**Background**
Small film crews want aerial shots from a full-frame camera, not from a sealed consumer camera. A start-up plans to serve them with an electric multirotor camera drone with a stabilised camera mount. One person flies and a second aims the camera. The first aircraft must reach working crews soon, and those crews must be able to repair them on location.

**Goals**
- Carry 2 kg of camera. The everyday camera weighs 1.6 kg, is 152 mm wide and has a 1/4-20 UNC base socket.
- Hover for 8 minutes with the 2 kg camera and land with 20% of the charge left.
- Stay level and hold height after any one rotor stops.
- Pan without end, roll 40° each way, and tilt from 25° up to 105° down, each at 75°/s.
- In hover, keep the aircraft out of the picture all round, from level to straight down, with a 35 mm or longer lens.
- Keep rotor vibration from reaching the camera.

**Constraints**
- Take-off mass 10 kg at most with the 2 kg camera.
- At most 1.6 m across the turning rotors, and 750 mm high when standing ready on the ground, with the camera fitted and clear of the ground.
- Crews charge 22.2 V lithium packs. Nominal hover power with the everyday camera is 1,200 W.
- Pull-ups of 2 g; outdoor use in dry weather.
- A damaged arm or the whole camera mount comes off with hand tools.
- 30 aircraft a year.
- The maker has a general machine and fabrication shop, with outside suppliers for castings, mouldings, sheet metal, printed parts, rubber, springs, finishing, circuit boards and catalogue parts.

# The design

**What has to be lifted**

I allow 8.8 kg at take-off with the everyday camera, so 9.2 kg with the 2 kg one, or 90 N. Control needs about twice that in thrust. A 2 g pull-up puts 2 x 2 x 9.81 = 39 N on the camera shelf.

**Why eight rotors in one plane**

The lost-rotor goal settles the count. Four large rotors, 25 inch within the 1.6 m limit, would be efficient, but the aircraft falls when one stops. Six could be 20 inch. With one dead, though, the opposite one must stop too for the thrusts to balance, and nothing is left to correct in one direction. Eight rotors in coaxial pairs would survive, but the lower four would hang under the arms, nearer the picture.

So I use eight flat arms with alternate rotors turning opposite ways. At 23.6 N each they give 189 N, just over twice the loaded weight. With one dead, the two rotors square to it give 23.6 N each, the opposite one 19.5 N, and the four of the other hand match their sum: 2 x (23.6 + 23.6 + 19.5) = 133 N, against 90 N.

On a 1,050 mm motor span, neighbours stand 402 mm apart. A 15 inch propeller (381 mm) clears the next by about 20 mm, but hover then takes 55 A x 22.2 V = 1,220 W, about 2% too much. A 16 inch one (406 mm) needs less power but would strike its neighbour. So the span is 1,050 x 426 / 402 = 1,113 mm, which takes the 16 inch with about the same gap and still fits the limit.

**Arms that slide out**

Each arm is a 25 x 23 mm carbon tube held by two clamps between two hub plates. Full thrust bends it at the outer clamp: 23.6 N x 441 mm / 435 mm³ = 24 MPa, which is low for carbon tube. The diameter buys stiffness. The motor leads run inside.

To change an arm, the crew pulls three bullet plugs and the lamp plug if there is one, loosens four bolts and draws the tube out. A one-piece hub and arms would save bolts, but one crash would scrap all of it.

The plates are black phenolic laminate, 2 mm thick and routed. It insulates beside the power board and needs no tool. Carbon laminate would be stiffer, and must replace it if the plates prove too weak at full thrust.

**Rotor drives**

Each propeller sits directly on an outrunner of 400 rpm/V. Hover takes about 52 A in all, or 145 W a motor. At about 4,400 rpm and an assumed 80% efficiency that is 0.25 N m, against 0.3 N m rated. Full thrust takes the motor's 24 A, within the controller's 40 A; at 0.024 N m per ampere that is 0.58 N m. A 15 inch propeller would give 22 N at 21 A, so the 16 inch one gives 22 x 24 / 21 x 15 / 16 = 23.6 N. At about 6,500 rpm the packs then supply 22 A a motor, or 88 A through each 90 A plug. Once the packs sag to 22 x 22.2 / 24 = 20 V, they supply the full 24 A a motor, or 96 A a plug. That needs larger plugs or a current limit, unless the plug's maker confirms such bursts. Two 694 bearings carry a hardened 4 mm shaft. Bases and bell caps are turned aluminium, the yokes steel; stators and magnets are bought as kits.

**A pan axis with no wire across it**

Endless pan rules out a plain cable. A slip ring would work, but it adds a wearing part and a source of noise. I give the camera mount its own 11.1 V, 2.65 Ah pack, controller and receiver, all on the side that pans. At the rail's full 5 A the pack lasts 32 minutes, well past the flight. The camera operator's radio link goes straight to it.

**Three balanced axes**

With the camera balanced, direct-drive motors need no gears and have no backlash. Each gives 0.3 N m, and about 0.38 N m at its peak. A 2 kg camera 1 mm off its axis asks for 0.02 N m, so the structure must adjust:
- The camera slides 7 mm each way on its shelf.
- The shelf slides 5 mm each way in the cheeks.
- The top tube slides 12 mm in its clamps to trim pan.

Pan carries the most inertia: with the 2 kg camera, about 3.6 kg at a mean 0.1 m is 0.036 kg m². At 0.3 N m it reaches 75°/s in about 0.16 s.

The roll axis carries the camera 133 mm ahead of its main bearing. A motor's own short shaft is poor at that, so pan and roll each turn on an aluminium 7075 spindle in a 6805 and, far behind it, a 688. On roll the two are 33.5 mm apart. With 2.6 kg at 2 g, the small one sees at most 51 N x 133 / 33.5 = 202 N, about a third of its static rating. The tilt axis is held at both ends, by its motor and by an idler bearing.

The frame is 18 x 16 mm carbon tube in milled aluminium clamps, so the tubes can be shifted and then locked.

**Keeping rotor shake out of the picture**

The camera mount hangs on four silicone dampers, 88 mm from the centre. Each is 12 N/mm, so 3.5 kg bounces at √(48,000 / 3.5) / 2π = 19 Hz, while the rotors turn at about 73 Hz in hover. The weight presses the rubber instead of pulling it. A 20 mm washer over each 13 mm hole holds the mount if the rubber tears.

**No legs yet**

Fixed legs would cross the picture on every turn. Folding legs need drives and add mass. In this model I leave the support on the ground: two opposite arms lie in V-saddles on a stand of plumbing pipe, and the aircraft lifts straight out. The arms lie 430 mm up. The lens corner sweeps 108 mm round the tilt axis, which is 243 mm under the arms, so 79 mm remains to the floor with the roll level.

**Making thirty a year**

Most pieces need no dedicated tool: routed laminate, turned and milled aluminium, cut tube, and nylon powder printing for the controller's case. The exception is the arm clamp. One shape serves at hub and motor, 32 an aircraft and 960 a year, which justifies one injection mould.

**Power and leads**

Two 6 Ah packs in parallel feed a heavy-copper board and eight speed controllers. The packs have no fuse, because a blown one could drop the aircraft. Lamps, accessory outlet and regulator each have their own. Flight packs use XT90 plugs and the camera mount XT60, so a flight pack cannot be plugged into the mount. The 22.2 V accessory outlet is an XT30: as an XT60 it would leave one wrong connection possible, 22.2 V into the mount's 12 V parts, which could burn.

**Assembly and service**

Motors go onto their plates, and plates onto arms. The hub is bolted loosely, the arms slide in and are set upright on a flat table, and then the bolts are tightened. Board and controllers are soldered on the bench and go in together, followed by decks and packs. The camera mount is built and balanced separately and hangs on four M4 screws reached from below. Propellers go on last.

**Check against the brief**

- **Payload 2 kg, 1/4-20 screw:** the lift is there, 189 N against 90 N, and the 152 mm camera fits between the shelf blocks' tongues, 154 mm apart. The screw fits, and enters the camera's socket by 9 - 4 = 5 mm. The mount's strength is to be tested.
- **Hover 8 minutes:** about 56 A with the 2 kg camera gives 12 Ah x 0.8 x 60 / 56 = 10.3 minutes. To be tested.
- **One rotor lost:** 133 N against 90 N. That is peak thrust, though: holding 90 N asks 0.58 x 90 / 133 = 0.39 N m of the four hardest-worked motors, above their rated 0.3 N m, so height is held only until they overheat. That time must be measured and the aircraft made to land within it, or larger motors fitted. The controller's response is to be tested.
- **Travel:** met, with endless pan, roll 45° each way, and tilt 30° up to 120° down.
- **Speed:** 90°/s intended; to be tested.
- **Clear picture:** met in still air, missed in wind. The lowest thing ahead is a lamp lead, 214 mm above the tilt axis and 568 mm out, a slope of 0.38; a 35 mm lens sees up to 0.34. Leaning by more than about 1.7°, as the aircraft does to hold its place in wind, brings it in. A longer drop tube must lower the camera, as far as the folded legs and the lean measured in wind ask. The height limit leaves 85 mm; that gives (214 + 85) / 568 = 0.53, enough for a lean of nearly 9° if the folded legs hang no lower than the lead.
- **Vibration:** to be tested.
- **Take-off mass 10 kg:** 9.2 kg, estimated, without the folding legs; to be weighed with them.
- **Width and height:** met, 1,113 + 406 = 1,519 mm and 665 mm; with the longer drop tube 750 mm high at most.
- **22.2 V, 1,200 W:** voltage met. The 16 inch propellers cut the power to about 1,220 x 15 / 16 = 1,140 W, plus some 20 W per 0.1 kg added. They and the longer arms add 0.1 kg, which makes 1,160 W by estimate; to be tested. 1,200 W leaves 0.2 kg for the legs.
- **2 g pull-up:** full thrust is about 189 N, or 2 g at 9.6 kg, so for the pull-up alone the legs may add 0.4 kg; that thrust is to be measured. The arm tubes and roll bearings hold, and each damper takes 19 N of its rated 29 N; the rest of the mount is to be tested. The hub plates and arm clamps take 23.6 N x 441 mm = 10.4 N m from each arm; their strength isn't shown yet and must be worked out.
- **Dry weather:** met; motors and boards are open.
- **Hand-tool repair:** met for arms and camera mount.

The ground support is the weakest point. A saddle's mouth is only about 6 mm wider than the arm on each side, so landing needs a practised routine. A landing elsewhere, including one after radio loss, puts the camera on the ground. On two posts the aircraft also rocks under a light push on a side motor. With the blades turning, a tip-over can cut someone, so folding legs on the aircraft must replace the stand, and the flight controller must lower them before any landing; their mass and stance are to be worked out. The roll axis stays about 5 mm bottom-heavy, which costs 2.2 kg x 9.81 x 5.4 mm x sin 45° = 0.08 N m at full roll. There is no main switch; the pack plugs isolate the power.

Neither the legs nor the longer drop tube is in the model that follows. Release waits for all four:
1. Draw the legs.
2. Measure the hover power with them, and ask the buyer about any left above 1,200 W.
3. Measure the lean and cut the drop tube to suit.
4. Work out the hub plates and arm clamps, and settle the motors' heat with one rotor lost and the pack plugs' current.

design.py (build123d, millimetres) builds the pieces and their assembly, and ends with product, the parts list, where each made piece names the folder of its shop programs. Its other words: bodies: what moves as one, the first standing still; joins: how the copies of a body hold; joints: a tree, each at 0 in the pose drawn; loose: taken away before the rest moves; cables: drawn only; order: each copy with the way it comes from, and how far; show: about six seconds of the product at work; yearly: how many are made in a year; spec: the ratings, loads, sizes and flows of such a product; drives: what moves each axis; tools: tool points with their payload; balances: it walks, flies, swims or balances. Part 1 of 4:

FILE: design.py
"""Flat octocopter with a three-axis camera gimbal, resting on its pipe stand."""

import math
from collections import namedtuple

from build123d import *


UP = (Align.CENTER, Align.CENTER, Align.MIN)
DOWN = (Align.CENTER, Align.CENTER, Align.MAX)

# ---------------------------------------------------------------- sizes

M3, M3_CLEAR, M3_DRILL = 3, 3.2, 2.5
M25, M25_CLEAR = 2.5, 2.7
M4, M4_CLEAR = 4, 4.3
LEAD_IN = 0.3
GLUE_PLAY = 0.05
PRESS = 0.02
DOWEL_PLAY = 0.02
BEARING_PRESS = 0.014  # N7 seat for the small bearings
PLATE = 2
THICK_PLATE = 3

# Stand
PIPE_D, PIPE_WALL, PIPE_L = 28, 3, 366
FITTING_D, FITTING_NECK_D = 38, 35
SOCKET_D, SOCKET_FLOOR, SOCKET_END = 28.1, 14, 33  # socket for 28 mm plumbing pipe
POST_GAP = PIPE_L + 2 * SOCKET_FLOOR
STAND_HALF_DEPTH = 80
SHORT_PIPE_L = STAND_HALF_DEPTH - 2 * SOCKET_FLOOR
STAND_X = -12
POST_CAP_H, POST_CAP_TOP = 27, 7
CLIP_W, CLIP_WALL, CLIP_FOOT, CLIP_FOOT_W, CLIP_SCREW_SEAT = 19, 2.5, 11.5, 20, 6.5
REST_LEG, REST_WINDOW_Z, REST_WINDOW_H = 16, 7, 10  # from the boom's axis
REST_WEDGE, REST_FLOOR, REST_FOOT_W, REST_TIP_T = 18, 14.5, 26, 3
SPARE_CLIP_Z, SPARE_CLIP_MOUTH = 112, 25
SPARE_CLIP_TURNS = (90, 180)  # the upper one's foot is turned out of the way of the panning aerial

# Hub and booms
BOOMS = 8
SPAN = 1113
BOOM_D, BOOM_WALL, BOOM_ROOT, BOOM_L = 25, 1, 58, 522
BOOM_Z = FITTING_D / 2 + SOCKET_FLOOR + PIPE_L + POST_CAP_TOP + CLIP_FOOT + BOOM_D / 2
CLAMP_H = 15.5  # from the boom's axis
CLAMP_SLIT, CLAMP_LEAD_IN, CLAMP_FILLET = 1, 0.8, 1
CLAMP_BOLTS, CLAMP_POST_D, CLAMP_HOLE_D, CLAMP_HOLE_MOUTH = 34, 7.6, 3.2, 3.6
CLAMP_W, CLAMP_BAND, CLAMP_WEB, CLAMP_DRAFT = 7, 2.8, 3.2, 1
ROOT_CLAMPS_AT = (70, 116)
TIP_CLAMPS = 36
HUB_AF, HUB_CORNER_R = 244, 30
HUB_TOP = CLAMP_H + PLATE
HUB_CENTRE_HOLE = 36
HUB_WINDOW_R, HUB_WINDOW_L, HUB_WINDOW_W = 92, 36, 24
HUB_VENT_R, HUB_VENT_L, HUB_VENT_W = 78, 26, 14
LEAD_HOLE_R, LEAD_HOLE_D = 49, 16
GROMMET_BORE, GROMMET_D, GROMMET_LIP = 12, 21, 2  # grommet for a 16 mm hole
HOOK_X, HOOK_Y, HOOK_HOLE_D = 54, 106, 5
MOTOR_PLATE_L, MOTOR_PLATE_W, MOTOR_PLATE_CORNER, MOTOR_PLATE_HOLE = 45, 43, 4.5, 10
LAMP_BOOMS = (1, 2, 3, 5, 6, 7)  # the booms that lie on the stand carry no lamp
LAMP_L, LAMP_W, LAMP_T, LAMP_END, LAMP_LEDS, LAMP_TIE_X = 300, 8, 1, 521, 10, 517

# Rotor motor, heights from its mounting face
MOTOR_D = 40
BASE_FACE_D, BASE_FLOOR, BASE_H, BASE_SKIRT_BORE = 35, 4.5, 11, 37
BASE_GROOVE_Z, BASE_GROOVE_W, BASE_GROOVE_DEPTH = 8.5, 1, 0.5
BASE_VENT_W, BASE_VENT_H, BASE_VENT_FROM = 10, 7.5, 9.5
MOTOR_PCD = 25  # four M3, the usual outrunner face
COLUMN_SHOULDER_D, COLUMN_H, COLUMN_BORE = 17, 35.5, 9.8
BEARING_694 = (4, 11, 4)
STATOR_D, STATOR_BORE, STATOR_Z, STATOR_H, COIL_END = 33, 14, 15, 16, 3
TEETH, POLES, AIR_GAP = 12, 14, 0.3
YOKE_Z, YOKE_H, YOKE_BORE = 11.5, 22.5, 37.4
BELL_Z = YOKE_Z + YOKE_H
BELL_H, BELL_BORE, BELL_ROOF, BELL_RIM, BELL_BEVEL = 7, 35, 5, 1.5, 1.5
BELL_SPIGOT = BELL_Z - STATOR_Z - STATOR_H  # the magnets seat on it
BELL_SPOKES, BELL_SPOKE_W, BELL_NOTCH_R = 6, 7, 2.5
BELL_TOP = BELL_Z + BELL_H
SET_SCREW_Z, SET_SCREW_ANGLE = BELL_TOP - BELL_ROOF / 2, 180 / BELL_SPOKES
SHIM_D, SHIM_T = 8, 0.5  # picked from a set to leave 0.05 of end float
SHAFT_D, SHAFT_TAIL, SHAFT_PILOT = BEARING_694[0], 1.7, 2
SHAFT_FLAT, SHAFT_FLAT_L = 0.4, 4
E_CLIP_GROOVE, E_CLIP_SLOT, E_CLIP_D, E_CLIP_T = 3.2, 0.65, 7, 0.6  # DIN 6799
ADAPTER_D, ADAPTER_H, ADAPTER_PCD, ADAPTER_SEAT, ADAPTER_COUNTERBORE = 22, 7, 15, 4, 5
STUD_D, STUD_L, STUD_PLAIN = 6, 26, 6  # M6 propeller stud
STUD_RELIEF_D, STUD_RELIEF_W = 4.6, 2
PROP_Z = BELL_TOP + ADAPTER_H
PROP_HUB_D, PROP_HUB_H, PROP_PITCH = 16, 8, 140
PROP_WASHER_D, PROP_WASHER_T, PROP_WASHER_RIM, PROP_WASHER_TOP_D, PROP_WASHER_BORE = 18, 3, 1, 11, 6.2
# Blade stations: radius, chord, thickness, sweep
BLADE = [(5, 11, 5, 0), (14, 13, 4.6, 0), (30, 22, 4, 0), (48, 32, 3.6, 0), (69, 37, 3.3, 0), (96, 36, 2.9, 0),
         (128, 30, 2.3, 0), (160, 21, 1.7, -1), (183.5, 15, 1.3, -2), (196, 9.5, 1, -4), (203.2, 3.7, 0.6, -6)]
BLADE_ROOT_ANGLE = 22
PROP_ANGLES = (-50, 73, 100, 64, 13, 34, 20, 33)

# Decks and what rides on them, heights from the boom plane
DECK_POST_H, DECK_POST_X, DECK_POST_Y = 30, 94, 50
MIDDLE_DECK_Z = HUB_TOP + DECK_POST_H
BATTERY_DECK_Z = MIDDLE_DECK_Z + PLATE + DECK_POST_H
DECK_L, DECK_W, DECK_CORNER = 198, 110, 5
DECK_NOSE, DECK_TAIL = 112, -120
DECK_WINDOW_X, DECK_WINDOW_L, DECK_WINDOW_W = -26, 40, 76
DECK_SLOT_X, DECK_SLOT_L, DECK_SLOT_W = 72, 70, 14
BATTERY_WINDOWS, BATTERY_WINDOW_L, BATTERY_WINDOW_W, BATTERY_WINDOW_PITCH = 3, 36, 70, 50
PAD_T = 3
PACK_L, PACK_W, PACK_H, PACK_EDGE, PACK_X = 172, 50, 47, 6, -9
PACK_Z = BATTERY_DECK_Z + PLATE + PAD_T
PACK_PAD_L, PACK_PAD_W = 156, 96
STRAP_W, STRAP_T, STRAP_SLOT_L, STRAP_SLOT_W, FLIGHT_STRAP_X = 18, 1.2, 22, 2.5, -4
CORD_D, CORD_TOP_X, HOOK_WIRE, HOOK_RISE, HOOK_LEAN = 4, 14, 2, 24, 13
BOARD_AF, BOARD_T, BOARD_HOLES, BOARD_SPACER = 84, 2, 45, 5  # 45 mm M3 board pattern
BOARD_Z = HUB_TOP + BOARD_SPACER
BOARD_PAD_R, BOARD_PAD_GAP, BOARD_LAMP_R, BOARD_SOCKET_H = 36.5, 12, 37, 7
FEED_PADS = ((14, -4), (14, -14))  # plus and minus of one pack; the other's lie opposite
REGULATOR_SOCKET, OUTLET_PADS = (-26, 0), ((-14, -11), (-14, -16))
ESC_L, ESC_W, ESC_H, ESC_R, ESC_BULLET_L = 52, 25, 9, 86, 5
PILOT_L, PILOT_W, PILOT_H, PILOT_X, PILOT_Y = 57, 40, 15, 29, -18
PILOT_SEAM, PILOT_WINDOW_Z, PILOT_WINDOW_PITCH = 9, 6, 31
REGULATOR_SIZE, REGULATOR_AT = (28, 40, 13), (-66, 16)
STATUS_LAMP_SIZE, STATUS_LAMP_AT = (12, 24, 9), (-92, -18)
LAMP_PLUG_X, LAMP_PLUG_D, LAMP_PLUG_L, LAMP_BOOT_L, LAMP_BOOT_RIBS = -120, 12, 9, 10, 4
RECEIVER_SIZE, RECEIVER_AT = (26, 44, 15), (98, -21)
MAST_D, MAST_L, MAST_X, MAST_Y = 5, 136, -107, 42
MAST_FOOT_D, MAST_FOOT_T, MAST_FOOT_H, MAST_FOOT_PCD, MAST_BOSS_D, MAST_SEAT = 22, 4, 16, 16, 9, 4
MAST_HEAD_D, MAST_HEAD_T, MAST_HEAD_H, MAST_NECK_D, MAST_HEAD_SEAT = 32, 2, 13, 8, 3
MAST_Z = BATTERY_DECK_Z + PLATE + MAST_SEAT
GPS_D, GPS_H, GPS_SEAM = 55, 10, 5
GPS_Z = MAST_Z + MAST_L + MAST_HEAD_SEAT
Plug = namedtuple("Plug", "width thickness body nose pitch pin")
XT30, XT60, XT90 = Plug(10.2, 5.2, 8, 7, 5, 2), Plug(16, 8, 8.5, 7.5, 7.2, 3.5), Plug(21, 10, 11, 10, 11, 4.5)
SLEEVE_FROM, SLEEVE_L, SLEEVE_T = 17, 21, 0.5
PACK_LEAD_D = 5  # 10 AWG in silicone
BALANCE_PITCH, BALANCE_ENDS, BALANCE_T, BALANCE_L = 2.5, 2.3, 4.1, 7.75  # JST XH
SMALL_FUSE_D, SMALL_FUSE_L = 4.5, 12

# Gimbal motor, heights from its mounting face
GM_D, GM_H = 50, 25
GM_FACE_D, GM_FLOOR, GM_BEVEL = 42, 4.5, 2.5
GM_WINDOW_R, GM_WINDOW_W, GM_WINDOW_ARC = 16, 6.5, 36
GM_SLOT_R, GM_SLOT_W, GM_SLOT_ARC, GM_SLOTS = 22.5, 2.4, 22, 8
GM_NOTCH_W = 5
GM_SHOULDER_D, GM_COLUMN_H, GM_COLUMN_BORE = 21, 19, 14
BEARING_688 = (8, 16, 5)
GM_STATOR_D, GM_STATOR_BORE, GM_STATOR_Z, GM_STATOR_H, GM_COIL_END = 42, 19, 7.5, 10, 2
GM_YOKE_Z, GM_YOKE_H, GM_YOKE_BORE = 5, 16.5, 47
GM_BELL_Z, GM_BOSS_D, GM_BOSS_H, GM_BELL_PCD = 20, 28, 0.8, 19
GM_VENTS, GM_VENT_D, GM_VENT_R = 8, 7, 18.5
GM_SKIRT_Z, GM_SKIRT_BORE = GM_STATOR_Z + GM_STATOR_H, 44.6  # the magnets seat on the bell's skirt
GM_SHAFT_BORE, GM_SHAFT_TAIL, GM_SEAT_D, GM_HEAD_D, GM_HEAD_H = 5, 2, 10, 12, 1.5
GM_PILOT_HOLE = 12.1
GM_BEARING_PROUD, GM_BEARING_HOLE = 1, 16.05  # the lower bearing stands out of the base and pilots it in its plate
CIRCLIP_GROOVE, CIRCLIP_T, CIRCLIP_SLOT = 7.6, 0.8, 0.9  # DIN 471, 8 mm shaft

# Pan and roll each turn on a spindle in two bearings: a 6805 that locates it, and the motor's lower 688, in which its tail floats
BEARING_6805, BEARING_6805_LIP_D = (25, 37, 7), 34
SPINDLE_H, SPINDLE_TAIL, SPINDLE_WAIST_D = 16, 1.5, 9.8
SPACER_D, SPACER_BORE, SPACER_PLAY, SHORT_SPACER = 28, 25.1, 0.1, 2.5
LONG_SPACER = SPINDLE_H - SHORT_SPACER - BEARING_6805[2] - SPACER_PLAY

# Pan link, heights from the boom plane
PAN_POSE = 5
DAMPERS, DAMPER_R, DAMPER_WASHER_D, DAMPER_WASHER_T = 4, 88, 20, 1.25
DAMPER_NECK, DAMPER_LIP, DAMPER_BELLY, DAMPER_BORE, DAMPER_WALL, DAMPER_REBOUND = 13, 17, 20, 8.2, 3, 3.5
DAMPER_POST_AF, DAMPER_POST_L, DAMPER_POST_SEAT, DAMPER_SLOT_L, DAMPER_SLOT_W = 7, 15, 1, 12, 7.1
DAMPER_CUSHION = DAMPER_POST_L - DAMPER_POST_SEAT - DAMPER_REBOUND - PLATE
MOUNT_T, MOUNT_ARM_W, MOUNT_BOSS_D, MOUNT_PAD_D, MOUNT_FILLET = 4, 14, 36, 20, 6
MOUNT_Z = -HUB_TOP - DAMPER_REBOUND - MOUNT_T
PAN_MOTOR_Z = MOUNT_Z - SPINDLE_H - GM_H
BLOCK_H, BLOCK_HOLE_D = 27, 15
CAGE_TOP_Z = PAN_MOTOR_Z + BLOCK_H
PAN_HOUSING_D, PAN_HOUSING_H, PAN_HOUSING_PCD = 54, 7.5, 47
PAN_SPIGOT_D, PAN_SPIGOT_H, PAN_SPIGOT_HOLE = 39.95, 1.5, 40
CAGE_REAR, CAGE_FRONT, CAGE_W, CAGE_TAIL_W, CAGE_SHOULDER_X, CAGE_CORNER = -74, 51, 74, 36, -14, 4
CAGE_WINDOW_D, CAGE_DOWEL_D, CAGE_DOWEL_L = 18, 3, 8
HANGER_XS, HANGER_H = (-68, -37), 25  # the top tube slides 12 forward in their clamps to balance pan
FRONT_BLOCK_X, FRONT_BLOCK_Y = 33, 32
TUBE_D, TUBE_WALL = 18, 1
GRIP_L, GRIP_W, GRIP_H, GRIP_EAR_H, GRIP_BOLTS = 34, 8, 12, 9, 26
TOP_TUBE_Z = PAN_MOTOR_Z - PLATE - HANGER_H - GRIP_H
TOP_TUBE_REAR, TOP_TUBE_L = -107, 175
DROP_X, DROP_L = -124, 118
CORNER_GRIP_XS = (-102, -89)
CORNER_REAR, CORNER_FRONT, CORNER_R = -146, -84, 4
CORNER_TOP = TOP_TUBE_Z + GRIP_L / 2
CORNER_GRIP_ZS = (TOP_TUBE_Z + GRIP_BOLTS / 2, TOP_TUBE_Z - GRIP_BOLTS / 2)
ROLL_Z = -237
LOWER_GRIP_ZS, ROLL_SPACER, ROLL_MOUNT_T = (-187, -201), 15, 4
ROLL_MOTOR_X = DROP_X - GRIP_H - ROLL_SPACER
ROLL_MOUNT_W, ROLL_MOUNT_TOP = GRIP_L + 2, LOWER_GRIP_ZS[0] - ROLL_Z + 5
ROLL_DOWEL_D, ROLL_DOWEL_L, ROLL_DOWEL_Y, ROLL_DOWEL_RISE = 4, 40, 14, 26.5
SUPPORT_BOSS_D, SUPPORT_FLANGE_T, SUPPORT_FORK_W, SUPPORT_STEP = 44, 4, 18, 30.5
SUPPORT_X = DROP_X + GRIP_EAR_H + SUPPORT_FLANGE_T
TRAY_GRIP_X, TRAY_L, TRAY_W = 32, 52, 110
TRAY_Z = TOP_TUBE_Z + GRIP_H
SMALL_PACK_SIZE, SMALL_PACK_X = (42, 135, 19), 57
GIMBAL_REGULATOR_SIZE, GIMBAL_REGULATOR_X = (28, 14, 9), -4
FERRITE_SIZE, FERRITE_X, FERRITE_Z = (6, 15, 5), -102, -197
CASE_L, CASE_W, CASE_H, CASE_WALL, CASE_CORNER, CASE_X, LID_T = 58, 56, 16, 2, 4, -115, 2
CASE_BOSS_D, CASE_BOSS_H, CASE_PILOT_D, CASE_PLUG_H = 6.5, 8, 2.3, 6
DRIVER_W, DRIVER_T, HEADER_X, HEADER_L, HEADER_W = 50, 1.6, 15, 34, 6
GIMBAL_RECEIVER_SIZE, GIMBAL_RECEIVER_Z = (14, 24, 34), -163
SENDER_SIZE, SENDER_Z, SENDER_PAD_W, SENDER_PAD_T, AERIAL_L = (9, 26, 52), -234, 10, 3, 128

# Roll link and cradle
ROLL_POSE, ARM_DROOP, TILT_POSE = -7, 3, 113
ROLL_PLATE_T, ROLL_PLATE_CORNER, CROSS_GRIP_Y = 4, 4, 15
ROLL_FACE_X = ROLL_MOTOR_X + GM_H + SPINDLE_H
ROLL_BEARING_X = ROLL_FACE_X - SHORT_SPACER - BEARING_6805[2]
SUPPORT_T = SUPPORT_X - ROLL_BEARING_X
CROSSBAR_X = ROLL_FACE_X + ROLL_PLATE_T + GRIP_H
ARM_L, ARM_T, ARM_ROOT_H, ARM_NECK_H, ARM_HEAD, ARM_HEEL = 111, 8, 26, 20, 26, 17
ARM_PINCH_X, ARM_CORNER, ARM_BOSS_D = -12.5, 3, 25
ARM_POCKETS, ARM_POCKET_FROM, ARM_POCKET_TO, ARM_POCKET_DEPTH, ARM_RIB, ARM_POCKET_R = 7, 16, 96, 5, 2.2, 1.6
CRADLE_HALF, CRADLE_Y = 85, 3.5  # set over to balance the tilt motor
CHEEK_R, CHEEK_FOOT, CHEEK_SLOT_L = 18, (-10, -58), 10
CHEEK_SCREWS = ((-20, -60), (0, -60), (-9, -43))  # the tilt balances with them in the middle of their slots
SHELF_TOP, SHELF_T, SHELF_REAR, SHELF_FRONT = -48, 4, -30, 10
SHELF_TAB_REAR, SHELF_TAB_W, SHELF_CORNER = -67, 44, 4
SHELF_WINDOW_YS, SHELF_WINDOW_L, SHELF_WINDOW_W = (-52, -18, 16), 28, 24
SHELF_SCREW_XS, SHELF_BLOCK_T, SHELF_BLOCK_H, SHELF_TAP_DEPTH = (-26, 6), 8, 14, 7
TONGUE_W, TONGUE_FILLET, SHELF_NOTCH_W, SHELF_NOTCH_L = 8, 3.2, 15, 12
TRIPOD_X, TRIPOD_D, TRIPOD_SLOT_L, TRIPOD_SLOT_W = -52, 6.35, 14, 6.6  # 1/4-20 UNC tripod screw
AXLE_FLANGE_D, AXLE_FLANGE_T, AXLE_SHOULDER, AXLE_BORE = 26, 5, 1, 5.5
IDLER_D, IDLER_T, IDLER_LIP_D = 32, 7, 15
NEAR_ARM_Y = CRADLE_Y - CRADLE_HALF - THICK_PLATE - GM_H
FAR_ARM_Y = CRADLE_Y + CRADLE_HALF + THICK_PLATE + AXLE_FLANGE_T + AXLE_SHOULDER + IDLER_T
CROSSBAR_L = FAR_ARM_Y - NEAR_ARM_Y + 2 * ARM_T
LEAD_BUNDLE, LEAD_TIE_YS = (3.2, 6), (-62, 54)
SENSOR_SIZE, SENSOR_AT = (18, 20, 6), (-10, 50)

# Camera: x along the lens, z up; it is set back by CAMERA_X in the shelf's slot
CAMERA_W, CAMERA_BACK, CAMERA_FRONT, CAMERA_BASE, CAMERA_SHOULDER, CAMERA_PRISM = 152, -72, -16, -38, 58, 90
CAMERA_X, CAMERA_SEAM_X = -1, -34
LENS_Y, LENS_Z, LENS_MOUNT_X = 12, 10, 10
# Lens barrel: distance from the mount, radius
LENS = [(0, 33), (4, 38), (12, 39), (13, 41), (33, 41), (34, 40), (38, 40), (39, 42), (62, 42), (63, 41.5), (67, 41.5),
        (67, 41), (69, 41), (69, 42), (77, 42), (78, 41), (80, 41), (81, 42.5), (85, 42.5), (85, 41.5), (86, 41.5),
        (86, 42.5), (91, 42), (91, 38), (84, 36)]


# ---------------------------------------------------------------- helpers


def polar(radius, angle):
    return radius * math.cos(math.radians(angle)), radius * math.sin(math.radians(angle))


def ring_of(diameter, count=4, start=45):
    """Places on a bolt circle."""
    return [polar(diameter / 2, start + k * 360 / count) for k in range(count)]


def corners(x, y):
    return [(x, y), (-x, y), (-x, -y), (x, -y)]


def half_section(points):
    """A closed outline of (radius, z) points, to be revolved about z."""
    with BuildSketch(Plane.XZ) as outline:
        with BuildLine():
            Polyline(*points, close=True)
        make_face()
    return outline.sketch


def rims(part, radius, *heights):
    """The round edges of that radius at those heights."""
    return [e for e in part.edges().filter_by(GeomType.CIRCLE)
            if abs(e.radius - radius) < 1e-3 and any(abs(e.arc_center.Z - z) < 1e-3 for z in heights)]


def tube(diameter, wall, length):
    with BuildPart() as part:
        with BuildSketch():
            Circle(diameter / 2)
            Circle(diameter / 2 - wall, mode=Mode.SUBTRACT)
        extrude(amount=length)
    return part.part


def pad(length, width, thickness, corner=3):
    with BuildPart() as part:
        with BuildSketch():
            RectangleRounded(length, width, corner)
        extrude(amount=thickness)
    return part.part


def boxed_unit(size, socket, edge=1.5, seam=2):
    """A cased electronic unit on z = 0, with a parting seam and a plug socket (width, height) in each x end."""
    length, width, height = size
    with BuildPart() as unit:
        Box(length, width, height, align=UP)
        fillet(unit.edges().filter_by(Axis.Z), edge)
        chamfer(unit.faces().sort_by(Axis.Z)[-1].edges(), edge / 2)
        with BuildSketch(Plane.XY.offset(seam)):
            Rectangle(length + 2, width + 2)
            RectangleRounded(length - 0.8, width - 0.8, edge - 0.4, mode=Mode.SUBTRACT)
        extrude(amount=0.5, mode=Mode.SUBTRACT)
        with Locations((length / 2, 0, height / 2 + 1), (-length / 2, 0, height / 2 + 1)):
            Box(3, *socket, mode=Mode.SUBTRACT)
    return unit.part


# ---------------------------------------------------------------- standard parts


def socket_screw(d, length, head_d, head_h, key, button=False):
    with BuildPart() as screw:
        crown = [(head_d / 2, 0.3), (0.42 * head_d, 0.65 * head_h), (0.27 * head_d, head_h)] if button else [
            (head_d / 2, head_h - 0.3), (head_d / 2 - 0.3, head_h)]
        revolve(half_section([(0, -length), (0.38 * d, -length), (d / 2, 0.12 * d - length), (d / 2, 0), (head_d / 2, 0),
                              *crown, (0, head_h)]), Axis.Z)
        with BuildSketch(Plane.XY.offset(head_h)):
            RegularPolygon(key / 2, 6, major_radius=False)
        extrude(amount=-0.55 * head_h, mode=Mode.SUBTRACT)
    return screw.part


def make_cap_screw(length):
    """ISO 4762 M3."""
    return socket_screw(M3, length, 5.5, 3, 2.5)


def make_button_screw(length):
    """ISO 7380 M3."""
    return socket_screw(M3, length, 5.7, 1.65, 2, button=True)


def make_flanged_screw(length):
    """ISO 7380-2 M3."""
    with BuildPart() as screw:
        with Locations((0, 0, 0.6)):
            add(socket_screw(M3, length + 0.6, 5.2, 1.05, 2, button=True))
        Cylinder(6.9 / 2, 0.6, align=UP)
    return screw.part


def make_damper_screw(length):
    """ISO 7380 M4."""
    return socket_screw(M4, length, 7.6, 2.2, 2.5, button=True)


def make_dowel(d, length):
    """ISO 2338."""
    with BuildPart() as dowel:
        Cylinder(d / 2, length, align=UP)
        chamfer(rims(dowel, d / 2, 0, length), d / 10)
    return dowel.part


def make_adapter_screw():
    """ISO 4762 M2.5 x 8."""
    return socket_screw(M25, 8, 4.5, 2.5, 2)


def make_tapping_screw(d, length, head_d, head_h):
    with BuildPart() as screw:
        revolve(half_section([(0, -length), (0.1 * d, -length), (d / 2, 0.8 * d - length), (d / 2, 0), (head_d / 2, 0),
                              (head_d / 2, 0.55 * head_h), (head_d / 3, head_h), (0, head_h)]), Axis.Z)
        with Locations((0, 0, head_h)):
            Box(d, 0.7, head_h, mode=Mode.SUBTRACT)
            Box(0.7, d, head_h, mode=Mode.SUBTRACT)
    return screw.part


def make_set_screw():
    """ISO 4026 M3 x 6."""
    with BuildPart() as screw:
        Cylinder(M3 / 2, 6, align=DOWN)
        chamfer(rims(screw, M3 / 2, -6), 0.35)
        with BuildSketch():
            RegularPolygon(0.75, 6, major_radius=False)
        extrude(amount=-2, mode=Mode.SUBTRACT)
    return screw.part


def make_lock_nut(d=M3, flats=5.5, hexagon_h=2.4, height=4):
    """ISO 10511."""
    with BuildPart() as nut:
        with BuildSketch():
            RegularPolygon(flats / 2, 6, major_radius=False)
        extrude(amount=hexagon_h)
        Cylinder(0.47 * flats, height, align=UP)
        chamfer(rims(nut, 0.47 * flats, height), 0.07 * flats)
        Cylinder(d / 2, height, align=UP, mode=Mode.SUBTRACT)
    return nut.part


def make_nut():
    """ISO 4032 M3."""
    with BuildPart() as nut:
        with BuildSketch():
            RegularPolygon(5.5 / 2, 6, major_radius=False)
            Circle(M3 / 2, mode=Mode.SUBTRACT)
        extrude(amount=2.4)
    return nut.part


def make_grommet():
    """The plate's top is z = 0."""
    with BuildPart() as grommet:
        with Locations((0, 0, GROMMET_LIP / 2), (0, 0, -PLATE - GROMMET_LIP / 2)):
            Cylinder(GROMMET_D / 2, GROMMET_LIP)
        chamfer(rims(grommet, GROMMET_D / 2, GROMMET_LIP, -PLATE - GROMMET_LIP), 0.8)
        Cylinder(LEAD_HOLE_D / 2, PLATE, align=DOWN)
        Hole(GROMMET_BORE / 2)
    return grommet.part


def make_standoff(length, depth, stud=0):
    """Hexagon standoff M3, tapped at the top; tapped or with a stud at the bottom."""
    with BuildPart() as standoff:
        with BuildSketch():
            RegularPolygon(5.5 / 2, 6, major_radius=False)
        extrude(amount=length)
        with Locations((0, 0, length)):
            Cylinder(M3 / 2, depth, align=DOWN, mode=Mode.SUBTRACT)
        if stud:
            Cylinder(M3 / 2, stud, align=DOWN)
        else:
            Cylinder(M3 / 2, depth, align=UP, mode=Mode.SUBTRACT)
    return standoff.part


def make_damper_post():
    """Hexagon standoff M4, tapped through; its flats lie across x."""
    with BuildPart() as post:
        Cylinder(0.59 * DAMPER_POST_AF, DAMPER_POST_L, align=UP)
        chamfer(post.edges().filter_by(GeomType.CIRCLE), 0.08 * DAMPER_POST_AF)
        with BuildSketch():
            RegularPolygon(DAMPER_POST_AF / 2, 6, major_radius=False, rotation=30)
        extrude(amount=DAMPER_POST_L, mode=Mode.INTERSECT)
        Hole(M4 / 2)
    return post.part


def make_washer(bore, outside, thickness):
    return tube(outside, (outside - bore) / 2, thickness)


def make_inner_ring(bore, outside, width):
    shoulder = bore + 0.32 * (outside - bore)
    with BuildPart() as ring:
        Cylinder(shoulder / 2, width, align=UP)
        Cylinder(bore / 2, width, align=UP, mode=Mode.SUBTRACT)
        chamfer(rims(ring, bore / 2, 0, width), 0.2)
    return ring.part


def make_outer_ring(bore, outside, width):
    """With its balls and both shields, which lie a little below the faces."""
    shield_in, shield_out = bore + 0.32 * (outside - bore) + 0.1, bore + 0.76 * (outside - bore)
    with BuildPart() as ring:
        Cylinder(outside / 2, width, align=UP)
        chamfer(rims(ring, outside / 2, 0, width), 0.25)
        with Locations((0, 0, 0), (0, 0, width)):
            Cylinder(shield_out / 2, 0.6, mode=Mode.SUBTRACT)
        Cylinder(shield_in / 2, width, align=UP, mode=Mode.SUBTRACT)
    return ring.part


def make_e_clip():
    with BuildPart() as clip:
        with BuildSketch():
            Circle(E_CLIP_D / 2)
            Circle(E_CLIP_GROOVE / 2, mode=Mode.SUBTRACT)
            Rectangle(E_CLIP_D, 2.7, align=(Align.MIN, Align.CENTER), mode=Mode.SUBTRACT)
        extrude(amount=E_CLIP_T)
    return clip.part


def make_circlip():
    inner, lug, lug_w, gap = CIRCLIP_GROOVE / 2, 3.2, 2.4, 1.8
    across = (gap + lug_w) / 2
    with BuildPart() as ring:
        with BuildSketch():
            with Locations((0, 0.3)):
                Circle(inner + 1.2)
            with Locations((-across, -0.6 * inner), (across, -0.6 * inner)):
                Rectangle(lug_w, inner + lug, align=(Align.CENTER, Align.MAX))
            Circle(inner + lug, mode=Mode.INTERSECT)
            Circle(inner, mode=Mode.SUBTRACT)
            Rectangle(gap, inner + 2 * lug, align=(Align.CENTER, Align.MAX), mode=Mode.SUBTRACT)
            with Locations((-across, -5.4), (across, -5.4)):
                Circle(0.6, mode=Mode.SUBTRACT)
        extrude(amount=CIRCLIP_T)
    return ring.part


def cable_tie(diameter, beside):
    """Round a tube and the section that lies on its +x side."""
    with BuildPart() as tie:
        with BuildSketch() as loop:
            Circle(diameter / 2)
            add(beside)
            make_hull(loop.edges())
            bundle = loop.sketch
            offset(amount=1)
            with Locations((-diameter / 2 - 2.2, 0)):
                Rectangle(3.6, 5)
            add(bundle, mode=Mode.SUBTRACT)
        extrude(amount=1.25, both=True)
    return tie.part


def make_tube_tie(beside):
    """Round a gimbal tube and a box (depth, width)."""
    depth, width = beside
    with BuildSketch() as box:
        with Locations((TUBE_D / 2 + depth / 2, 0)):
            RectangleRounded(depth, width, 1.5)
    return cable_tie(TUBE_D, box.sketch)


def make_lamp_tie():
    """Round a boom and the end of its lamp strip."""
    with BuildSketch() as strip:
        with Locations((BOOM_D / 2 + LAMP_T, 0)):
            RectangleRounded(3, LAMP_W, 0.4, align=(Align.MAX, Align.CENTER))
    return cable_tie(BOOM_D, strip.sketch)


# ---------------------------------------------------------------- stand


def make_stand_pipe():
    return tube(PIPE_D, PIPE_WALL, PIPE_L)


def make_short_pipe():
    return tube(PIPE_D, PIPE_WALL, SHORT_PIPE_L)


def pipe_fitting(ways):
    """A plumbing fitting with a socket along each of these directions."""
    planes = [Plane((0, 0, 0), z_dir=way) for way in ways]
    with BuildPart() as fitting:
        Sphere(FITTING_NECK_D / 2 + 1)
        with Locations(*planes):
            Cylinder(FITTING_NECK_D / 2, SOCKET_END, align=UP)
        with Locations(*[p.offset(SOCKET_END) for p in planes]):
            Cylinder(FITTING_D / 2, SOCKET_END - SOCKET_FLOOR - 1, align=DOWN)
            Cylinder(SOCKET_D / 2, SOCKET_END - SOCKET_FLOOR, align=DOWN, mode=Mode.SUBTRACT)
        Sphere(PIPE_D / 2 - PIPE_WALL + 1, mode=Mode.SUBTRACT)
        with Locations(*planes):
            Cylinder(PIPE_D / 2 - PIPE_WALL, SOCKET_END, align=UP, mode=Mode.SUBTRACT)
    return fitting.part


def make_elbow():
    return pipe_fitting([(1, 0, 0), (0, 1, 0)])


def make_tee():
    return pipe_fitting([(0, 1, 0), (0, -1, 0), (0, 0, 1)])


def make_post_cap():
    with BuildPart() as cap:
        Cylinder(FITTING_D / 2, POST_CAP_H, align=DOWN)
        fillet(rims(cap, FITTING_D / 2, 0), 3)
        chamfer(rims(cap, FITTING_D / 2, -POST_CAP_H), 1.5)
        with Locations((0, 0, -POST_CAP_TOP)):
            Cylinder(SOCKET_D / 2, POST_CAP_H, align=DOWN, mode=Mode.SUBTRACT)
        Hole(1.35)
    return cap.part


def make_boom_rest():
    """An open V saddle about the boom's axis: the aircraft's weight wedges the boom against rolling, and it lifts straight out."""
    foot, wedge = -BOOM_D / 2 - CLIP_FOOT, math.radians(REST_WEDGE)
    floor, mouth = (BOOM_D / 2 / math.cos(wedge) + z * math.tan(wedge) for z in (-REST_FLOOR, REST_LEG))
    half = [(REST_FOOT_W / 2, foot), (mouth + REST_TIP_T, REST_LEG), (mouth, REST_LEG), (floor, -REST_FLOOR)]
    with BuildPart() as rest:
        with BuildSketch(Plane.YZ) as section:
            Polygon(*half, *[(-y, z) for y, z in reversed(half)], align=None)
            fillet(section.vertices().group_by(Axis.Y)[1], 3)
            fillet(section.vertices().group_by(Axis.Y)[-1], 1)
        extrude(amount=CLIP_W / 2, both=True)
        with Locations((0, 0, REST_WINDOW_Z)):
            Box(CLIP_W - 2 * CLIP_WALL, 2 * BOOM_D, REST_WINDOW_H, mode=Mode.SUBTRACT)
        Hole(2)
        with Locations((0, 0, foot + CLIP_SCREW_SEAT)):
            Cylinder(3.75, CLIP_FOOT, align=UP, mode=Mode.SUBTRACT)
    return rest.part


def make_spare_clip():
    """A snap clip for 28 mm pipe, open toward +x."""
    with BuildPart() as clip:
        with BuildSketch():
            Circle(PIPE_D / 2 + CLIP_WALL)
            Rectangle(PIPE_D / 2 + CLIP_FOOT + 3, CLIP_FOOT_W, align=(Align.MAX, Align.CENTER))
            with Locations((8, SPARE_CLIP_MOUTH / 2 + 2), (8, -SPARE_CLIP_MOUTH / 2 - 2)):
                SlotOverall(9, 4)
            Circle(PIPE_D / 2, mode=Mode.SUBTRACT)
            Rectangle(PIPE_D, SPARE_CLIP_MOUTH, align=(Align.MIN, Align.CENTER), mode=Mode.SUBTRACT)
        extrude(amount=CLIP_W / 2, both=True)
    return clip.part


# ---------------------------------------------------------------- hub and booms


def make_boom():
    return tube(BOOM_D, BOOM_WALL, BOOM_L)


def clamp_lead_in():
    """The funnel on a boom clamp's +x face."""
    with BuildPart() as funnel:
        with Locations(Plane.YZ.offset(CLAMP_W / 2 - CLAMP_LEAD_IN)):
            Cone(BOOM_D / 2, BOOM_D / 2 + CLAMP_LEAD_IN, CLAMP_LEAD_IN, align=UP)
    return funnel.part


def make_boom_clamp():
    """Moulded slit collar about the boom's axis (x): a band, a web and two bolt posts, drafted from the middle."""
    with BuildPart() as clamp:
        with BuildSketch():
            Rectangle(CLAMP_W, CLAMP_BOLTS)
        extrude(amount=CLAMP_H, both=True, taper=CLAMP_DRAFT)
        Cylinder(BOOM_D / 2 + CLAMP_BAND, 2 * CLAMP_W, rotation=(0, 90, 0), mode=Mode.INTERSECT)
        with BuildSketch() as posts:
            Rectangle(CLAMP_WEB, CLAMP_BOLTS)
            with GridLocations(0, CLAMP_BOLTS, 1, 2):
                Circle(CLAMP_POST_D / 2)
            fillet([v for v in posts.vertices() if abs(v.Y) < CLAMP_BOLTS / 2 - 1], CLAMP_FILLET)
        extrude(amount=CLAMP_H, both=True, taper=CLAMP_DRAFT)
        for turn in (0, 180):
            with Locations(Rot(turn, 0, 0)):
                with GridLocations(0, CLAMP_BOLTS, 1, 2):
                    Cone(CLAMP_HOLE_D / 2, CLAMP_HOLE_MOUTH / 2, CLAMP_H, align=UP, mode=Mode.SUBTRACT)
        Cylinder(BOOM_D / 2, 2 * CLAMP_W, rotation=(0, 90, 0), mode=Mode.SUBTRACT)
        add(clamp_lead_in(), mode=Mode.SUBTRACT)
        Box(2 * CLAMP_W, CLAMP_BOLTS, CLAMP_SLIT, align=(Align.CENTER, Align.MIN, Align.CENTER), mode=Mode.SUBTRACT)
    return clamp.part


BOOM_ANGLES = [k * 360 / BOOMS for k in range(BOOMS)]
BETWEEN_BOOMS = 180 / BOOMS
DAMPER_PLACES = ring_of(2 * DAMPER_R, DAMPERS, BETWEEN_BOOMS)
DECK_POSTS = corners(DECK_POST_X, DECK_POST_Y)
BOARD_POSTS = corners(BOARD_HOLES / 2, BOARD_HOLES / 2)
BASE_SCREWS = ring_of(MOTOR_PCD)
TIP_BOLTS = corners(TIP_CLAMPS / 2, CLAMP_BOLTS / 2)


def hub_outline():
    with BuildSketch() as outline:
        RegularPolygon(HUB_AF / 2, BOOMS, major_radius=False, rotation=BETWEEN_BOOMS)
        fillet(outline.vertices(), HUB_CORNER_R)
        Circle(HUB_CENTRE_HOLE / 2, mode=Mode.SUBTRACT)
        for radius in ROOT_CLAMPS_AT:
            with PolarLocations(radius, BOOMS):
                with GridLocations(0, CLAMP_BOLTS, 1, 2):
                    Circle(M3_CLEAR / 2, mode=Mode.SUBTRACT)
    return outline.sketch


def make_lower_hub_plate():
    with BuildPart() as plate:
        with BuildSketch():
            add(hub_outline())
            with PolarLocations(HUB_WINDOW_R, BOOMS - DAMPERS, -BETWEEN_BOOMS):
                SlotOverall(HUB_WINDOW_L, HUB_WINDOW_W, mode=Mode.SUBTRACT)
            with Locations(*DAMPER_PLACES):
                Circle(DAMPER_NECK / 2, mode=Mode.SUBTRACT)
        extrude(amount=PLATE)
    return plate.part


def make_upper_hub_plate():
    with BuildPart() as plate:
        with BuildSketch():
            add(hub_outline())
            with PolarLocations(HUB_VENT_R, BOOMS, BETWEEN_BOOMS):
                SlotOverall(HUB_VENT_L, HUB_VENT_W, mode=Mode.SUBTRACT)
            with PolarLocations(LEAD_HOLE_R, BOOMS):
                Circle(LEAD_HOLE_D / 2, mode=Mode.SUBTRACT)
            with Locations(*DECK_POSTS, *BOARD_POSTS):
                Circle(M3_CLEAR / 2, mode=Mode.SUBTRACT)
            with Locations(*corners(HOOK_X, HOOK_Y)):
                Circle(HOOK_HOLE_D / 2, mode=Mode.SUBTRACT)
        extrude(amount=PLATE)
    return plate.part


def make_motor_plate():
    with BuildPart() as plate:
        with BuildSketch():
            RectangleRounded(MOTOR_PLATE_L, MOTOR_PLATE_W, MOTOR_PLATE_CORNER)
            Circle(MOTOR_PLATE_HOLE / 2, mode=Mode.SUBTRACT)
            with Locations(*BASE_SCREWS, *TIP_BOLTS):
                Circle(M3_CLEAR / 2, mode=Mode.SUBTRACT)
        extrude(amount=PLATE)
    return plate.part


def make_lamp_strip():
    """A lamp strip stuck under a boom, about the boom's axis (x)."""
    with BuildPart() as strip:
        with BuildSketch(Plane.YZ):
            Circle(BOOM_D / 2 + LAMP_T)
            Circle(BOOM_D / 2, mode=Mode.SUBTRACT)
            Rectangle(LAMP_W, BOOM_D, align=(Align.CENTER, Align.MAX), mode=Mode.INTERSECT)
        extrude(amount=-LAMP_L)
        with Locations((-LAMP_L / 2, 0, -BOOM_D / 2 - LAMP_T)):
            with GridLocations(LAMP_L / LAMP_LEDS, 0, LAMP_LEDS, 1):
                Box(5, 4, 1.6)
    return strip.part


# ---------------------------------------------------------------- rotor drive


def base_vent():
    """One of four vents; the leads leave through the outer one."""
    with BuildSketch() as vent:
        with Locations((BASE_VENT_FROM + MOTOR_D / 4, 0)):
            SlotOverall(MOTOR_D / 2, BASE_VENT_W)
    return vent.sketch


def make_motor_base():
    rim, column, seat, width = MOTOR_D / 2, (STATOR_BORE - GLUE_PLAY) / 2, (BEARING_694[1] - BEARING_PRESS) / 2, BEARING_694[2]
    with BuildPart() as base:
        revolve(half_section([
            (seat, 0), (BASE_FACE_D / 2, 0), (rim, BASE_FLOOR - 1), (rim, BASE_H), (COLUMN_SHOULDER_D / 2, BASE_H),
            (COLUMN_SHOULDER_D / 2, STATOR_Z), (column, STATOR_Z), (column, COLUMN_H), (seat, COLUMN_H),
            (seat, COLUMN_H - width), (COLUMN_BORE / 2, COLUMN_H - width), (COLUMN_BORE / 2, width), (seat, width)]), Axis.Z)
        chamfer(rims(base, seat, 0, COLUMN_H) + rims(base, column, COLUMN_H), LEAD_IN)
        with BuildSketch(Plane.XY.offset(BASE_GROOVE_Z)):
            Circle(rim)
            Circle(rim - BASE_GROOVE_DEPTH, mode=Mode.SUBTRACT)
        extrude(amount=BASE_GROOVE_W, mode=Mode.SUBTRACT)
        with BuildSketch(Plane.XY.offset(BASE_FLOOR)):  # room for the coil ends
            Circle(BASE_SKIRT_BORE / 2)
            Circle(COLUMN_SHOULDER_D / 2, mode=Mode.SUBTRACT)
        extrude(amount=BASE_H, mode=Mode.SUBTRACT)
        with BuildSketch():
            with PolarLocations(0, 4):
                add(base_vent())
        extrude(amount=BASE_VENT_H, mode=Mode.SUBTRACT)
        with Locations(*BASE_SCREWS):
            Cylinder(M3 / 2, BASE_FLOOR, align=UP, mode=Mode.SUBTRACT)
    return base.part


def stator_section(outside, bore):
    """One lamination: a ring, teeth and pole shoes."""
    with BuildSketch() as sheet:
        Circle(outside / 2)
        Circle(outside / 2 - 1, mode=Mode.SUBTRACT)
        with PolarLocations(outside / 2, TEETH, 180 / TEETH):
            Rectangle(4, 1.6, mode=Mode.SUBTRACT)
        Circle(bore / 2 + 2.5)
        with PolarLocations(bore / 2, TEETH):
            Rectangle((outside - bore) / 2 - 0.5, outside / 14, align=(Align.MIN, Align.CENTER))
        Circle(bore / 2, mode=Mode.SUBTRACT)
    return sheet.sketch


def make_stator_core(outside, bore, height):
    with BuildPart() as core:
        extrude(stator_section(outside, bore), amount=height)
    return core.part


def make_stator_coils(outside, bore, height, end):
    """A coil round each tooth, joined by the ring of their crossing wires."""
    root, tip, tooth = bore / 2 + 2.6, outside / 2 - 1.4, outside / 14
    lean = math.tan(math.pi / TEETH)
    with BuildPart() as coils:
        with BuildSketch(Plane.XY.offset(-end)):
            with PolarLocations(0, TEETH):
                Polygon((root, 0.3 - root * lean), (tip, 0.9 - tip * lean), (tip, tip * lean - 0.9), (root, root * lean - 0.3), align=None)
        extrude(amount=height + 2 * end)
        with BuildSketch(Plane.XY.offset(0.5 - end)):
            Circle(root + 1.5)
            Circle(root + 0.5, mode=Mode.SUBTRACT)
        extrude(amount=1)
        with BuildSketch():
            with PolarLocations(bore / 2, TEETH):
                Rectangle((outside - bore) / 2, tooth, align=(Align.MIN, Align.CENTER))
        extrude(amount=height, mode=Mode.SUBTRACT)
    return coils.part


def make_magnet_ring(stator_d, yoke_bore, height):
    """Fourteen neodymium poles, spaced by a thin carrier."""
    outside, inside = (yoke_bore - GLUE_PLAY) / 2, stator_d / 2 + AIR_GAP
    with BuildPart() as ring:
        with BuildSketch():
            Circle(outside)
            Circle(inside, mode=Mode.SUBTRACT)
            with PolarLocations(outside - 0.5, POLES):
                Rectangle(3, 1.5, align=(Align.MAX, Align.CENTER), mode=Mode.SUBTRACT)
        extrude(amount=height)
    return ring.part


def yoke_ring(outside, bore, height):
    with BuildPart() as yoke:
        add(tube(outside, (outside - bore) / 2, height))
        chamfer(yoke.edges().filter_by(GeomType.CIRCLE), LEAD_IN)
    return yoke.part


def make_motor_yoke():
    return yoke_ring(MOTOR_D, YOKE_BORE, YOKE_H)


ADAPTER_SCREWS = ring_of(ADAPTER_PCD, 3, 0)


def bell_notches():
    """The gaps between the bell cap's spokes."""
    half = 180 / BELL_SPOKES
    apex = BELL_SPOKE_W / 2 / math.sin(math.radians(half))
    x, y = polar(MOTOR_D / 2, half)
    with BuildSketch() as notch:
        Polygon((apex, 0), (apex + x, -y), (apex + x, y), align=None)
        fillet(notch.vertices().sort_by(Axis.X)[0], BELL_NOTCH_R)
    return notch.sketch


def make_motor_bell():
    rim, spigot, bore, roof = MOTOR_D / 2, (YOKE_BORE - GLUE_PLAY) / 2, (SHAFT_D - PRESS) / 2, BELL_TOP - BELL_ROOF
    with BuildPart() as bell:
        revolve(half_section([
            (BELL_BORE / 2, BELL_Z - BELL_SPIGOT), (spigot, BELL_Z - BELL_SPIGOT), (spigot, BELL_Z), (rim, BELL_Z),
            (rim, BELL_TOP), (bore, BELL_TOP), (bore, roof), (BELL_BORE / 2, roof)]), Axis.Z)
        chamfer(rims(bell, rim, BELL_TOP), BELL_BEVEL)
        chamfer(rims(bell, spigot, BELL_Z - BELL_SPIGOT) + rims(bell, bore, roof), LEAD_IN)
        with BuildSketch(Plane.XY.offset(BELL_Z + BELL_RIM)):
            with PolarLocations(0, BELL_SPOKES, SET_SCREW_ANGLE):
                add(bell_notches())
        extrude(amount=BELL_H, mode=Mode.SUBTRACT)
        with Locations(*[(x, y, BELL_TOP) for x, y in ADAPTER_SCREWS]):
            Cylinder(M25 / 2, BELL_ROOF, align=DOWN, mode=Mode.SUBTRACT)
        with Locations(Plane((0, 0, SET_SCREW_Z), z_dir=(*polar(1, SET_SCREW_ANGLE), 0))):
            Cylinder(M3 / 2, rim, align=UP, mode=Mode.SUBTRACT)
    return bell.part


def make_motor_shaft():
    """Pressed into the bell from below, until it bottoms in the propeller adapter."""
    top = BELL_TOP + SHAFT_PILOT
    with BuildPart() as shaft:
        with Locations((0, 0, -SHAFT_TAIL)):
            Cylinder(SHAFT_D / 2, SHAFT_TAIL + top, align=UP)
        chamfer(rims(shaft, SHAFT_D / 2, -SHAFT_TAIL, top), LEAD_IN)
        with BuildSketch():
            Circle(SHAFT_D / 2)
            Circle(E_CLIP_GROOVE / 2, mode=Mode.SUBTRACT)
        extrude(amount=-E_CLIP_SLOT, mode=Mode.SUBTRACT)
        with Locations((SHAFT_D / 2, 0, SET_SCREW_Z)):
            Box(2 * SHAFT_FLAT, SHAFT_D, SHAFT_FLAT_L, mode=Mode.SUBTRACT)
    return shaft.part

def make_prop_adapter():
    with BuildPart() as adapter:
        Cylinder(ADAPTER_D / 2, ADAPTER_H, align=UP)
        Cylinder(STUD_D / 2, ADAPTER_H + STUD_L, align=UP)
        chamfer(rims(adapter, STUD_D / 2, ADAPTER_H + STUD_L), 0.7)
        chamfer(rims(adapter, ADAPTER_D / 2, 0, ADAPTER_H), LEAD_IN)
        with BuildSketch(Plane.XY.offset(ADAPTER_H + STUD_PLAIN)):
            Circle(STUD_D / 2)
            Circle(STUD_RELIEF_D / 2, mode=Mode.SUBTRACT)
        extrude(amount=STUD_RELIEF_W, mode=Mode.SUBTRACT)
        Cylinder((SHAFT_D + GLUE_PLAY) / 2, SHAFT_PILOT, align=UP, mode=Mode.SUBTRACT)
        with Locations(*[(x, y, ADAPTER_H) for x, y in ADAPTER_SCREWS]):
            CounterBoreHole(M25_CLEAR / 2, ADAPTER_COUNTERBORE / 2, ADAPTER_H - ADAPTER_SEAT)
    return adapter.part


def make_prop_washer():
    bore, rim = PROP_WASHER_BORE / 2, PROP_WASHER_D / 2
    with BuildPart() as washer:
        revolve(half_section([(bore, 0), (rim, 0), (rim, PROP_WASHER_RIM), (PROP_WASHER_TOP_D / 2, PROP_WASHER_T), (bore, PROP_WASHER_T)]), Axis.Z)
    return washer.part


def blade_section(radius, chord, thickness, sweep, hand):
    """A cambered aerofoil across the blade, set to the pitch at this radius."""
    angle = min(math.degrees(math.atan(PROP_PITCH / (2 * math.pi * radius))), BLADE_ROOT_ANGLE)
    across = (0, hand * math.cos(math.radians(angle)), math.sin(math.radians(angle)))
    plane = Plane((radius, hand * sweep, PROP_HUB_H / 2), x_dir=across, z_dir=(hand, 0, 0))
    back = [(-0.55, 0.04), (-0.25, 0.42), (0.1, 0.65), (0.36, 0.42), (0.45, 0)]
    face = [(0.45, 0), (0.36, -0.28), (0.1, -0.35), (-0.25, -0.22), (-0.55, -0.12)]
    back, face = ([(u * chord, v * thickness) for u, v in side] for side in (back, face))
    with BuildSketch(plane) as section:
        with BuildLine():
            Spline(*back, tangents=[(chord, 1.5 * thickness), (0, -1)])
            Spline(*face, tangents=[(0, -1), (-chord, 0.3 * thickness)])
            Line(face[-1], back[0])
        make_face()
    return section.sketch


def make_propeller(hand):
    """Two blades, 16 x 5.5 inch; hand 1 turns anticlockwise seen from above."""
    with BuildPart() as propeller:
        blade = loft([blade_section(*station, hand) for station in BLADE], mode=Mode.PRIVATE)
        Cylinder(PROP_HUB_D / 2, PROP_HUB_H, align=UP)
        with PolarLocations(0, 2):
            add(blade)
        Hole((STUD_D + 0.1) / 2, 2 * PROP_HUB_H)
        chamfer(rims(propeller, (STUD_D + 0.1) / 2, 0), 0.5)
    return propeller.part


# ---------------------------------------------------------------- decks and flight electronics

MAST_SCREWS = ring_of(MAST_FOOT_PCD, 3, 180)


def make_middle_deck():
    with BuildPart() as deck:
        with BuildSketch():
            RectangleRounded(DECK_L, DECK_W, DECK_CORNER)
            with Locations((DECK_WINDOW_X, 0)):
                RectangleRounded(DECK_WINDOW_L, DECK_WINDOW_W, DECK_CORNER, mode=Mode.SUBTRACT)
            with Locations((DECK_SLOT_X, 0)):
                SlotOverall(DECK_SLOT_L, DECK_SLOT_W, rotation=90, mode=Mode.SUBTRACT)
            with Locations(*DECK_POSTS):
                Circle(M3_CLEAR / 2, mode=Mode.SUBTRACT)
        extrude(amount=PLATE)
    return deck.part


def make_battery_deck():
    with BuildPart() as deck:
        with BuildSketch() as outline:
            with Locations((-DECK_L / 2, 0)):
                Rectangle(DECK_L / 2 + DECK_NOSE, DECK_W, align=(Align.MIN, Align.CENTER))
            with Locations((DECK_TAIL, DECK_W / 2)):  # ear for the mast
                Rectangle(DECK_W / 2, DECK_W - 2 * MAST_Y, align=(Align.MIN, Align.MAX))
            fillet(outline.vertices(), DECK_CORNER)
            with Locations((PACK_X, 0)):
                with GridLocations(BATTERY_WINDOW_PITCH, 0, BATTERY_WINDOWS, 1):
                    RectangleRounded(BATTERY_WINDOW_L, BATTERY_WINDOW_W, DECK_CORNER, mode=Mode.SUBTRACT)
            with Locations(*[(FLIGHT_STRAP_X, side * DECK_W / 2) for side in (1, -1)]):  # notches for the strap
                RectangleRounded(STRAP_SLOT_L, DECK_W - 2 * PACK_W, 2, mode=Mode.SUBTRACT)
            with Locations(*DECK_POSTS, *[(MAST_X + x, MAST_Y + y) for x, y in MAST_SCREWS]):
                Circle(M3_CLEAR / 2, mode=Mode.SUBTRACT)
        extrude(amount=PLATE)
    return deck.part


def make_pack_pad():
    with BuildPart() as mat:
        add(pad(PACK_PAD_L, PACK_PAD_W, PAD_T))
        with BuildSketch():
            with GridLocations(BATTERY_WINDOW_PITCH, 0, BATTERY_WINDOWS, 1):
                RectangleRounded(BATTERY_WINDOW_L, BATTERY_WINDOW_W, DECK_CORNER)
        extrude(amount=PAD_T, mode=Mode.SUBTRACT)
    return mat.part


def make_pilot_pad():
    return pad(PILOT_L - 4, PILOT_W - 4, PAD_T)


def make_power_board():
    with BuildPart() as board:
        with BuildSketch():
            RegularPolygon(BOARD_AF / 2, BOOMS, major_radius=False, rotation=BETWEEN_BOOMS)
            with Locations(*BOARD_POSTS):
                Circle(M3_CLEAR / 2, mode=Mode.SUBTRACT)
        extrude(amount=BOARD_T)
    return board.part


def make_esc_sleeve():
    with BuildPart() as sleeve:
        with BuildSketch(Plane.YZ):
            with Locations((0, ESC_H / 2)):
                RectangleRounded(ESC_W, ESC_H, 2.5)
                RectangleRounded(ESC_W - 1, ESC_H - 1, 2, mode=Mode.SUBTRACT)
        extrude(amount=ESC_L / 2, both=True)
    return sleeve.part


def make_esc_board():
    """Board with six switches under a heat spreader, two capacitors and three bullet sockets."""
    with BuildPart() as board:
        with Locations((0, 0, 0.5)):
            Box(ESC_L - 2, ESC_W - 5, 1.6, align=UP)
        with Locations((5, 0, 2.1)):
            with GridLocations(10, 6.5, 2, 3):
                Box(6, 5, 4.4, align=UP)
        with Locations((5, 0, 6.5)):
            Box(22, ESC_W - 5, 2, align=UP)
        with Locations((-ESC_L / 2 + 10, 0, 5)):
            with GridLocations(0, 8, 1, 2):
                Cylinder(3.15, 15, rotation=(0, 90, 0))
        with Locations((ESC_L / 2 - 2, 0, 4.2)):
            with GridLocations(0, 6, 1, 3):
                Cylinder(2.4, 2 * ESC_BULLET_L + 4, rotation=(0, 90, 0))
    return board.part


def make_pilot_case():
    with BuildPart() as case:
        add(boxed_unit((PILOT_L, PILOT_W, PILOT_H), (PILOT_W - 8, 8), 2, PILOT_SEAM))
        with Locations((0, -PILOT_W / 2, PILOT_WINDOW_Z)):
            with GridLocations(PILOT_WINDOW_PITCH, 0, 2, 1):
                Box(4, 1.6, 2, mode=Mode.SUBTRACT)  # windows of its two lamps
        with Locations((0, 0, 1.5)):
            Box(PILOT_L - 6, PILOT_W - 4, PILOT_H - 3, align=UP, mode=Mode.SUBTRACT)
        with Locations((0, 0, PILOT_H / 2 + 1)):
            Box(PILOT_L, PILOT_W - 10, 6, mode=Mode.SUBTRACT)
    return case.part


def make_pilot_board():
    """Processor, inertial sensors, barometer and a row of servo sockets at each end."""
    with BuildPart() as board:
        with Locations((0, 0, 1.5)):
            Box(PILOT_L - 6, PILOT_W - 4, 1.6, align=UP)
            with Locations((-6, 0)):
                Box(14, 14, 3.2, align=UP)
            with Locations((10, 0)):
                with GridLocations(0, 9, 1, 3):
                    Box(5, 5, 3, align=UP)
            with GridLocations(PILOT_L - 10, 0, 2, 1):
                Box(4, PILOT_W - 11, 10, align=UP)
        with Locations((0, 0, PILOT_H / 2 + 1)):
            with GridLocations(PILOT_L - 3, 0, 2, 1):
                Box(5, PILOT_W - 11, 5)
    return board.part


def make_regulator():
    return boxed_unit(REGULATOR_SIZE, (16, 6))


def make_status_lamp():
    with BuildPart() as lamp:
        add(boxed_unit(STATUS_LAMP_SIZE, (6, 3)))
        with Locations((0, 0, STATUS_LAMP_SIZE[2])):
            Cone(4.5, 3, 3, align=UP)
    return lamp.part


def make_lamp_plug():
    """Moulded on the status lamp's lead, with a ribbed boot."""
    rib = LAMP_BOOT_L / LAMP_BOOT_RIBS
    with BuildPart() as plug:
        revolve(half_section([(0, 0), (LAMP_PLUG_D / 2 - 1, 0), (LAMP_PLUG_D / 2, 1), (LAMP_PLUG_D / 2, LAMP_PLUG_L - 3), (4.5, LAMP_PLUG_L),
                              (2.8, LAMP_PLUG_L + LAMP_BOOT_L), (0, LAMP_PLUG_L + LAMP_BOOT_L)]), Axis.Z)
        for k in range(LAMP_BOOT_RIBS):
            with BuildSketch(Plane.XY.offset(LAMP_PLUG_L + k * rib)):
                Circle(LAMP_PLUG_D / 2)
                Circle(2.6, mode=Mode.SUBTRACT)
            extrude(amount=0.8, mode=Mode.SUBTRACT)
    return plug.part


def make_receiver():
    length, width, height = RECEIVER_SIZE
    with BuildPart() as receiver:
        add(boxed_unit(RECEIVER_SIZE, (24, 5)))
        with Locations((0, -width / 2 + 6, height)):
            with GridLocations(5, 0, 4, 1):
                Box(3, 8, 4)  # servo plugs
    return receiver.part


def make_mast():
    with BuildPart() as mast:
        Cylinder(MAST_D / 2, MAST_L, align=UP)
    return mast.part


def mast_socket(flange_d, flange_t, boss_d, height, seat):
    with BuildPart() as socket:
        Cylinder(flange_d / 2, flange_t, align=UP)
        Cylinder(boss_d / 2, height, align=UP)
        with Locations((0, 0, height)):
            Hole((MAST_D + 0.1) / 2, height - seat)
        chamfer(rims(socket, boss_d / 2, height) + rims(socket, (MAST_D + 0.1) / 2, height) + rims(socket, flange_d / 2, flange_t), LEAD_IN)
    return socket.part


def make_mast_foot():
    with BuildPart() as foot:
        add(mast_socket(MAST_FOOT_D, MAST_FOOT_T, MAST_BOSS_D, MAST_FOOT_H, MAST_SEAT))
        with Locations(*MAST_SCREWS):
            Cylinder(M3 / 2, MAST_FOOT_T, align=UP, mode=Mode.SUBTRACT)
    return foot.part


def make_mast_head():
    return mast_socket(MAST_HEAD_D, MAST_HEAD_T, MAST_NECK_D, MAST_HEAD_H, MAST_HEAD_SEAT)
